# 1U brush cable panel

**Who needs it and why**

Installers of 19-inch network cabinets push patch cords through to the back, so that slack lies out of sight. The panel fills one rack unit between a patch panel and a switch. Its bristles close round the cords, keep dust out and hinder the mixing of hot and cold air.

**Use**

- Network plugs, 11.7 mm wide and 14 mm high, pass with under 5 N, anywhere along an unbroken 380 mm.
- Clear height: as much as the unit allows.
- With no cords in, no straight-through slit is wider than 1 mm.
- 48 cords, 30 N in all, rest spread along the opening. Sag stays under 1 mm, with no permanent bend.
- No edge cuts a cord's jacket.
- Worn bristles can be renewed at a bench with hand tools.
- Indoor, dry air.

**Fit**

- IEC 60297 rack, 1U: panel width 482.6 mm, unit pitch 44.45 mm, neighbours 43.65 mm high.
- M6 screws in cage nuts, in columns 465.1 mm apart, at a pitch of 15.875 mm.
- Posts stand 450 mm apart.
- It goes in and out from the front, with its neighbours in place.

**Limits**

- Overall depth: 12 mm at most.
- Mass: 260 g at most without rack screws, so that a carton of fifty stays a one-person lift.
- Black front, with nothing more than 0.5 mm proud of it.

**Business**

- 50,000 a year.
- Factory cost: €5 at most. This is a catalogue accessory bought on price.
- The maker is a sheet-metal shop with a powder-coating line. Final assembly is by hand, and nothing can be glued or welded after coating.

The designer's answer:

## What the rack unit leaves me

The unit is 44.45 mm high. I take the standard 43.65 mm for the bare panel; a coat of 0.08 mm on each edge makes it 43.8 mm. The gap to a standard unit below is then about 0.7 mm, so sag matters more than strength.

Three things share the height: a band that holds the bristles, the opening, and a band that carries the cords. The load cases are:

- 30 N of cords spread along the lower band
- a plug pushed through the bristles
- nut tension on whatever holds the brush

## One long opening, one curtain

| Choice | Option | Result |
| --- | --- | --- |
| Opening | Two windows with a middle post | Much stiffer, but the post breaks the 380 mm run |
| | **One window, 423 x 27 mm** | Plugs pass anywhere; the lower band must span it alone |
| Curtain | Two opposed brushes | A second 11.15 mm holding band leaves 21.35 mm of height, and a second brush costs more |
| | **One brush hanging from the top** | 27 mm of height; cords rest on metal |
| Brush fixing | Panel edge folded over the brush | Folded before coating, the bristles go through powder and oven; folded afterwards, the coat cracks. The brush can't be renewed |
| | Screws through the brush's back | A 3 mm hole is as high as the whole 3 mm channel |
| | **Studs and a clamp strip** | Two nuts free the brush |

The upper band is 11.15 mm high and the lower one 5.5 mm.

## A 5.5 mm band that carries 48 cords

A flat band of 5.5 x 1.2 mm has a second moment of area of 1.2 x 5.5³ / 12 = 17 mm⁴. Even with fixed ends it sags 30 x 423³ / (384 x 210,000 x 17) = 1.7 mm, so it fails.

A plain flange, folded back to the full depth, raises the second moment to about 36 mm⁴. Ending the flange in a curl of 240° raises it to about 76 mm⁴. With fixed ends, the curled band sags 0.37 mm. The real ends give, and I estimate 0.71 mm, still to be tested. The plain flange sags 0.78 mm between fixed ends; the same give at its ends takes it to about 1.1 mm, over the limit.

The curl has an outside radius of 2.75 mm. Its top is level with the window's lower edge, so cords lie on a round surface as well as on the window's edge, and the curl's own cut edge is turned under. The upper flange stiffens the upper band. Both flanges end 10.8 mm behind the front.

The sheet is mild steel:

- **Aluminium** has a third of the stiffness and would sag about 2 mm.
- **Steel of 1.0 mm** would sag about 0.85 mm and touch the unit below.
- **Steel of 1.5 mm** adds about 46 g to a 184 g panel and takes the product to about 280 g, over the limit.
- **Steel of 1.2 mm** fits between them.

## Bristles that let a plug through and spring back

I buy a strip brush with black nylon filaments of 0.15 mm in a steel channel, 2.6 mm wide and 3 mm high. The free length is 27.5 mm.

About 440 filaments stand before a plug: 11.7 x 1.1 mm of fill, 60% packed. Pushed 15 mm at two thirds of its length, each resists with 3EI/a³ x 15 = 0.5 mN, where E is 2,800 MPa and a is 18.3 mm. That is about 0.2 N in all, before friction.

The tips stop 0.45 mm above the sill. They can swing through the window both ways and don't stay caught in front of it. The filled length of 426 mm laps the window by 1.5 mm at each end; the filaments there bend backward only.

## Hiding the brush behind the upper band

Two M3 clinch studs stand 250 mm apart, 5.7 mm below the top edge. That leaves 4.5 mm from their centres to the flange, enough for a nut driver 8 mm in diameter. Their heads stand 0.1 mm proud of the front. The channel's back lies against the studs, and its neck ends 0.95 mm above the window.

The clamp strip works as a strap. Its heel stands on the panel above the studs, and its web bears on the channel below them. At 0.5 N m a nut pulls about 0.5 / (0.2 x 0.003) = 830 N. The two levers are nearly equal, so about half reaches the channel.

If the nuts slacken, a roof over the channel's back and a toe under its lip still hold it. A stake at each end stops it from sliding. The roof branches off the middle of the web, which a single folded sheet can't do without lanced tabs. An extrusion gives the whole section at once.

## Ears, slots and posts

Only the flat ears touch the rails. Flanges and clamp strip are 434 mm long, 8 mm clear of each post. The slots, 12.5 x 8 mm, let the panel shift 3.25 mm sideways on M6 screws, and 4.75 mm still remains. V-shaped reliefs, 2.8 mm deep, separate the flange bends from the ears; the bends take up 2.2 mm.

## Making 50,000 a year for €5

Laser cutting and a press brake would need every panel handled several times, and the curl takes several hits. At a planning figure of two minutes and €1 a minute, that uses €2 of the €5. A progressive die makes the whole shape from strip, so the cost aim decides for the die.

| Piece | Material | Process | What it asks of the shape |
| --- | --- | --- | --- |
| Panel | Mild steel S235, 1.2 mm | Progressive die; black powder coat | One thickness, bend reliefs, burrs on the back |
| Clamp strip | Aluminium 6061-T6 | Extruded, sawn, drilled in a jig, anodised, staked | One section, corners of R0.4 |
| Strip brush | PA6 in galvanised steel | Bought, trimmed to 428 x 30.5 mm | Fitted after the oven |
| 2 clinch studs M3 x 10 | Plated steel | Bought, pressed in | Plain 3 mm holes; threads masked for coating |
| 2 spring washers, 2 nuts M3 | Steel | Bought | Driver room under the flange |

## From strip to carton

1. Stamp the panel and brush its edges.
2. Press in both studs from the front.
3. Mask the threads, then coat and cure.
4. Slide the clamp strip along the brush and stake it at both ends.
5. Lower the pair over the studs.
6. Fit washers and nuts. The studs stand 1.8 mm out of the nuts. Nothing is glued or welded.

## Check against the brief

| Target | Verdict |
| --- | --- |
| Rack fit | Met: 482.6 mm wide, 43.8 mm high coated, 434 mm between the posts |
| In and out from the front | Met: four M6 screws; nothing behind the ears is wider than the post gap |
| Depth 12 mm | Met: 10.9 mm over the stud heads |
| Mass 260 g | Met: about 230 g, plus about 5 g of coating |
| Unbroken 380 mm | Met: 423 mm |
| Clear height | 27 mm; the clamp strip's foot shows by 0.05 mm |
| Plug under 5 N | To be tested; about 0.2 N plus friction |
| Slit under 1 mm | Met: 0.45 mm, or 0.75 mm with the brush trimmed 0.3 mm short |
| 30 N spread, sag under 1 mm, no set | To be tested; estimate 0.71 mm |
| No cutting edge | To be tested: the curl is round, but the sill's front is a brushed sheet edge with no radius drawn; one has to be set before release |
| Black front, within 0.5 mm | Met: black powder coat; 0.1 mm at the stud heads, rack screws not counted |
| Renewable bristles | Met: two nuts free the brush with its strip; the staked pair is replaced whole |
| Indoor, dry air | Met by coated, anodised, plated and blackened metal |
| Cost €5 | Not costed; die, bought brush and simple extrusion serve it, but prices for all pieces, coating and hand work must first be added up |

Weak spots that stay open:

- **Sag against the neighbour.** The estimate uses up the gap to a standard unit below, even with the panel screwed on at mid-height; the slots let it sit up to 1 mm lower, so the installer has to centre it. A second panel of this kind, coated as well, would be touched. The lower band must become stiffer, or the panel less tall, before release.
- **Cords in one bundle.** All 30 N at mid-span sags an estimated 1.3 mm and rests on the unit below. A higher band would cure it, but costs opening height. I still have to ask the buyer which matters more.
- **Not a handhold.** A 100 N tug on the lower band would leave an estimated 1.5 mm bend. It needs a stronger band or a warning label; the model has neither.
- **Partial seal.** A small wedge stays open beside each cord. I still have to ask the buyer whether that keeps out enough dust.
- **Clamp web.** I estimate about 140 MPa near the studs, 0.6 of yield; to be tested.

design.py (build123d, millimetres) builds the pieces and their assembly, and ends with product, the parts list, where each made piece names the folder of its shop programs. Its other words: bodies: what moves as one, the first standing still; joins: how the copies of a body hold; joints: a tree, each at 0 in the pose drawn; flexible: thin and springy; order: each copy with the way it comes from, and how far; show: about six seconds of the product at work; stands: false if it is held, hung or bolted down; mounted: what a wall, door or bench holds; set: formed after fitting; flexes: a piece that bends as the hinge; part_of: the larger machine; carries: the load of its use; yearly: how many are made in a year; spec: the ratings, loads, sizes and flows of such a product; tools: tool points with their payload.

FILE: design.py
"""1U brush cable panel: a folded steel front with a strip brush clamped behind its window."""
from itertools import pairwise
from math import radians, tan
from random import Random

from build123d import *


# Panel
WIDTH, HEIGHT, DEPTH = 482.6, 43.65, 10.8  # IEC 60297, 1U: the height is the pitch of 44.45 less 0.8
SHEET, BEND_R = 1.2, 1.0
EAR_R = 3
SLOT_COLUMNS, SLOT_PITCH = 465.1, 15.875  # IEC 60297 rail holes, for M6 screws
SLOT_L, SLOT_W = 12.5, 8
FLANGE_L, FLANGE_R = 434, 3  # passes between posts 450 apart
RELIEF_DEPTH, RELIEF_R, RELIEF_ANGLE = 2.8, 0.8, 35  # a V with a round root, whose flank slopes toward the ear
WINDOW_L, WINDOW_H, WINDOW_R = 423, 27, 0.6
LOWER_BAND = 5.5
CURL_R, CURL_ANGLE = LOWER_BAND / 2, 240  # the lower flange ends in a round rest for the cords, level with the sill

# Flush-head clinch studs, spring washers and nuts
STUD_PITCH, STUD_DROP = 250, 5.7  # leaves room for a nut driver under the flange
HEAD_D, HEAD_H = 4.6, 0.1  # only the head's crown is drawn: the rest sinks into the sheet, which flows into its groove
STUD_D, STUD_L, THREAD_PITCH = 3, 10, 0.5  # M3 x 10, in a plain hole of 3; its bare thread has room for an earth lug under the nut
WASHER_D, WASHER_BORE, WASHER_T = 6, 3.2, 0.4  # DIN 137 form A, M3, pressed flat
NUT_AF, NUT_H = 5.5, 2.4  # ISO 4032 M3, tightened to 0.5 N m

# Strip brush, bought trimmed and cut to length; size 2.5 lies hidden between the studs and the window
BRUSH_L, BRUSH_H = 428, 30.5  # laps the window's ends; the tips end just over the sill, so that they spring back past it
CHANNEL_W, CHANNEL_H, CHANNEL_R, NECK_W = 2.6, 3, 0.8, 2
BAND, LIP_H, PINCH_L = 0.45, 1.5, 1  # the lips are crimped in, and pinched shut at both ends
BUNDLES, TUFTS, PARTING = 21, 22, 0.4  # the fill as bundles, each with three rows of tufts of 0.15 filaments
TUFT_T, TUFT_GAP, CLUMP = 0.32, 0.02, 0.25  # the filaments clump, so the tufts differ in width
SPLAY, STRAY = 1, 0.4  # degrees: the outer rows fan out, and each tuft leans a little
BRISTLE_BEND, BEND_DROP = 70, 3  # lets a network plug through, either way; the filaments curve about a line below the neck

# Clamp strip, an extrusion
CLAMP_WEB, CLAMP_R, EYE_D = 1.6, 0.4, 3.4
HEEL_RISE, HEEL_T = 3.4, 1.3  # the heel stands above the studs, under the rim of the nuts
JAW_T, ROOF_L, ROOF_PLAY = 1, 1.5, 0.15  # roof and toe shut the channel in
STAKE_D, STAKE_H = 2, 0.7  # a dimple in the web stops each end of the channel

# Heights over the panel's middle
WINDOW_Z = LOWER_BAND + (WINDOW_H - HEIGHT) / 2
STUD_Z = HEIGHT / 2 - STUD_DROP
# Heights over the studs, which touch the channel's back
BACK_Z = -STUD_D / 2
NECK_Z = BACK_Z - CHANNEL_H

# Worked-out sizes
RELIEF_TIP = RELIEF_DEPTH - RELIEF_R + RELIEF_R / tan(radians(RELIEF_ANGLE / 2))  # depth of the V before it is rounded
RELIEF_W = RELIEF_TIP * tan(radians(RELIEF_ANGLE))
FILL_L, FILL_T = BRUSH_L - 2 * PINCH_L, NECK_W - 2 * BAND
BUNDLE_L = FILL_L / BUNDLES


def make_panel():
    """Origin: middle of the front face."""
    edge, end = HEIGHT / 2, FLANGE_L / 2
    flange, face, curl = edge - SHEET / 2, SHEET / 2, DEPTH - CURL_R
    with BuildPart() as panel:
        # Face, flanges and curl
        with BuildSketch(Plane.YZ):
            with BuildLine():
                FilletPolyline((DEPTH, flange), (face, flange), (face, -flange), (curl, -flange), radius=BEND_R + SHEET / 2)
                CenterArc((curl, CURL_R - edge), CURL_R - SHEET / 2, -90, CURL_ANGLE)
            trace(line_width=SHEET)
        extrude(amount=end, both=True)
        fillet(panel.edges().filter_by(Axis.Z).group_by(Axis.Z)[-1], FLANGE_R)
        # Ears
        with BuildSketch(Plane.XZ):
            RectangleRounded(WIDTH, HEIGHT, EAR_R)
            Rectangle(FLANGE_L, HEIGHT, mode=Mode.SUBTRACT)
            with GridLocations(SLOT_COLUMNS, SLOT_PITCH, 2, 3):
                SlotOverall(SLOT_L, SLOT_W, mode=Mode.SUBTRACT)
        extrude(amount=-SHEET)
        # Bend reliefs and window
        with BuildSketch(Plane.XZ) as cuts:
            Polygon((end, edge), (end, edge - RELIEF_TIP), (end + RELIEF_W, edge), align=None)
            fillet(cuts.vertices().sort_by(Axis.Y)[0], RELIEF_R)
            mirror(about=Plane.XZ)
            mirror(about=Plane.YZ)
            with Locations((0, WINDOW_Z)):
                RectangleRounded(WINDOW_L, WINDOW_H, WINDOW_R)
        extrude(amount=-SHEET, mode=Mode.SUBTRACT)
        # Holes for the studs
        with Locations(Plane.XZ), Locations((0, STUD_Z)), GridLocations(STUD_PITCH, 0, 2, 1):
            Hole(STUD_D / 2, SHEET)
    return panel.part


def make_brush_channel():
    """The brush's steel back. Origin: middle of its neck. The core wire and the filaments' fold inside it are left solid"""
    side, neck = CHANNEL_W / 2, NECK_W / 2
    with BuildPart() as channel:
        with BuildSketch(Plane.YZ) as section:
            Polygon((neck, 0), (side, LIP_H), (side, CHANNEL_H), (-side, CHANNEL_H), (-side, LIP_H), (-neck, 0), align=None)
            fillet(section.vertices().group_by(Axis.Y)[-1], CHANNEL_R)
        extrude(amount=BRUSH_L / 2, both=True)
        Box(FILL_L, FILL_T, 2 * BAND, mode=Mode.SUBTRACT)
    return channel.part


def make_bristles():
    """One bundle of the brush's filaments. Origin: in the channel's neck."""
    stray, end = Random(1).uniform, (BUNDLE_L - PARTING) / 2
    with BuildPart() as bristles:
        # The root sits in the neck
        Box(2 * end - PARTING, FILL_T, BAND, align=(Align.CENTER, Align.CENTER, Align.MIN))
        # The free lengths; the rows are staggered, so that no parting is open
        for row in (-1, 0, 1):
            partings = [-end, *(i * 2 * end / TUFTS - end + stray(-CLUMP, CLUMP) for i in range(1, TUFTS)), end]
            for left, right in pairwise(partings):
                half, lean = (right - left - TUFT_GAP) / 2, row * SPLAY + stray(-STRAY, STRAY)
                with BuildSketch(Location(((left + right + row * PARTING) / 2, row * (TUFT_T + TUFT_GAP), BAND / 2), (lean, 0, 0))):
                    Polygon((-half, 0), (0, -TUFT_T / 2), (half, 0), (0, TUFT_T / 2))
        extrude(amount=CHANNEL_H - BRUSH_H - BAND / 2)
    return bristles.part


def clamp_section():
    """Heel on the panel, web on the channel's side, roof over its back, and a toe of 45 degrees under its lip."""
    web, back, heel = CHANNEL_W, CHANNEL_W + CLAMP_WEB, HEEL_RISE - HEEL_T
    roof, knee, foot = BACK_Z + ROOF_PLAY, NECK_Z + (CHANNEL_W - NECK_W) / 2, NECK_Z - JAW_T
    with BuildSketch(Plane.YZ) as section:
        Polygon((0, HEEL_RISE), (0, heel), (web, heel),
                (web, roof + JAW_T), (web - ROOF_L, roof + JAW_T), (web - ROOF_L, roof), (web, roof),
                (web, knee), (web - (knee - foot), foot), (back, foot), (back, HEEL_RISE), align=None)
        fillet(section.vertices(), CLAMP_R)
    return section.sketch


def make_clamp_strip(staked=True):
    """A strap clamp, so the nuts take up the channel's tolerance. Origin: between the studs, on the panel's back."""
    section = clamp_section()
    with BuildPart() as strip:
        extrude(section, FLANGE_L / 2, both=True)
        with Locations(Plane.XZ), GridLocations(STUD_PITCH, 0, 2, 1):
            Hole(EYE_D / 2)
        # Each stake is a peg inside and a pit outside
        if staked:
            for y, mode in ((CHANNEL_W, Mode.ADD), (CHANNEL_W + CLAMP_WEB, Mode.SUBTRACT)):
                with BuildSketch(Plane.XZ.offset(-y)), Locations((0, NECK_Z + CHANNEL_H / 2)), GridLocations(BRUSH_L + STAKE_D, 0, 2, 1):
                    Circle(STAKE_D / 2)
                extrude(amount=STAKE_H, mode=mode)
    return strip.part


def make_stud():
    """Origin: in the panel's front face; the shank points to +z."""
    with BuildPart() as stud:
        Cylinder(STUD_D / 2, STUD_L, align=(Align.CENTER, Align.CENTER, Align.MIN))
        chamfer(stud.edges().filter_by(GeomType.CIRCLE).sort_by(Axis.Z)[-1], THREAD_PITCH / 2)
        Cone(HEAD_D / 2 - 2 * HEAD_H, HEAD_D / 2, HEAD_H, align=(Align.CENTER, Align.CENTER, Align.MAX))
    return stud.part


def make_spring_washer():
    with BuildPart() as washer:
        Cylinder(WASHER_D / 2, WASHER_T, align=(Align.CENTER, Align.CENTER, Align.MIN))
        Hole(WASHER_BORE / 2)
    return washer.part


def make_nut():
    with BuildPart() as nut:
        with BuildSketch():
            RegularPolygon(NUT_AF / 2, 6, major_radius=False)
        extrude(amount=NUT_H)
        Hole(STUD_D / 2)
    return nut.part


STUD_XS, STUD_LEVEL = (-STUD_PITCH / 2, STUD_PITCH / 2), HEIGHT - STUD_DROP
NECK_AT = Vector(0, SHEET + CHANNEL_W / 2, STUD_LEVEL + NECK_Z)
WASHER_Y = SHEET + CHANNEL_W + CLAMP_WEB

if __name__ == "__main__":
    stud, washer, nut, bristles = make_stud(), make_spring_washer(), make_nut(), make_bristles()
    assembly = Compound(children=[
        Location((0, 0, HEIGHT / 2)) * make_panel(),  # Panel-1
        *[Location((x, 0, STUD_LEVEL), (-90, 0, 0)) * stud for x in STUD_XS],  # Stud
        Location(NECK_AT) * make_brush_channel(),  # Brush channel-1
        *[Location(NECK_AT) * place * bristles for place in GridLocations(BUNDLE_L, 0, BUNDLES, 1)],  # Bristles
        Location((0, SHEET, STUD_LEVEL)) * make_clamp_strip(),  # Clamp strip-1
        *[Location((x, WASHER_Y, STUD_LEVEL), (-90, 0, 0)) * washer for x in STUD_XS],  # Spring washer
        *[Location((x, WASHER_Y + WASHER_T, STUD_LEVEL), (-90, 0, 0)) * nut for x in STUD_XS],  # Nut
    ])

BRISTLES = {f"bundle {n}": f"Bristles-{n}" for n in range(1, BUNDLES + 1)}
ENDS = ["bundle 1", f"bundle {BUNDLES}"]  # these lap behind the window's ends, and bend backward only
PASSES = ["bundle 4", "bundle 11", "bundle 18"]
BRUSH = f"metal-backed strip brush, size 2.5, {BRUSH_L} x {BRUSH_H}, black nylon 0.15, ends pinched"
BLACK = "#2c2c2e paint"

product = {
    "name": "1U brush cable panel",
    "yearly": 50000,
    "pieces": {
        "Panel": {"folder": "panel", "material": "mild steel S235", "finish": BLACK},
        "Clamp strip": {"folder": "clamp_strip", "material": "aluminium 6061-T6", "finish": "black anodised", "set": True},
        # One bought brush: its fixed and its moving part
        "Brush channel": {"bought": BRUSH, "material": "galvanised steel", "finish": "zinc steel", "grams": 14},
        "Bristles": {"bought": BRUSH, "material": "PA6", "finish": "#202020 plastic", "grams": 0.5, "flexible": True},
        # Zinc-plated; the head is coated with the panel, the thread is masked
        "Stud": {"bought": "self-clinching flush-head stud M3 x 10", "material": "steel", "finish": BLACK, "grams": 0.6,
                 "threads": [{"male": True, "d": STUD_D, "pitch": THREAD_PITCH, "from": [0, 0, 2], "to": [0, 0, STUD_L]}]},
        "Spring washer": {"bought": "curved spring washer DIN 137 A, 3.2 x 6 x 0.4", "material": "spring steel", "finish": "blackened steel", "grams": 0.06},
        "Nut": {"bought": "ISO4032 M3"},
    },
    "bodies": {"frame": ["Panel-1"], **{name: [copy] for name, copy in BRISTLES.items()}},
    # Clinched: held by the head's ribs and groove, not by interference
    "joins": [["Stud-1", "Panel-1", "press"], ["Stud-2", "Panel-1", "press"]],
    "joints": [
        # The root stays fast, and the free length curves, sideways too, and springs back
        {"name": name, "type": "hinge", "on": "frame", "moves": name, "flexes": copy,
         "at": NECK_AT - (0, 0, BEND_DROP), "axis": [1, 0, 0], "range": [0 if name in ENDS else -BRISTLE_BEND, BRISTLE_BEND]}
        for name, copy in BRISTLES.items()
    ],
    "order": [
        {"put": ["Panel-1"]},
        # The studs go into the bare panel; it is coated after this step, and before the brush goes in
        {"put": ["Stud-1", "Stud-2"], "from": [0, -1, 0], "travel": 15},
        # The brush comes whole; the strip slides over it, and is then staked against both its ends
        {"group": "brush", "steps": [
            {"put": ["Brush channel-1", *BRISTLES.values()]},
            {"put": ["Clamp strip-1"], "from": [1, 0, 0], "travel": FLANGE_L},
        ]},
        {"put": ["@brush"], "from": [0, 1, 0], "travel": 20},
        {"put": ["Spring washer-1", "Spring washer-2"], "from": [0, 1, 0], "travel": 15},
        {"put": ["Nut-1", "Nut-2"], "from": [0, 1, 0], "travel": 15},
    ],
    "show": [{"move": {name: angle}, "seconds": 0.7} for angle in (BRISTLE_BEND, -BRISTLE_BEND, 0) for name in PASSES],
    "carries": [{"on": ["Panel-1"], "newtons": 30}],  # 48 patch cords, spread along the sill and the curl
    "stands": False,
    "mounted": ["Panel-1"],
    "part_of": "19-inch network cabinet",
    "spec": {
        "size": [WIDTH, DEPTH + HEAD_H, HEIGHT],
        "grams": 230,
        "mates": [["Panel-1", "rack 19 1U"]],
        "swap": {"pull": [0, -1, 0], "grip": "Panel-1", "tools": True},  # four M6 screws in the rack's cage nuts
    },
}
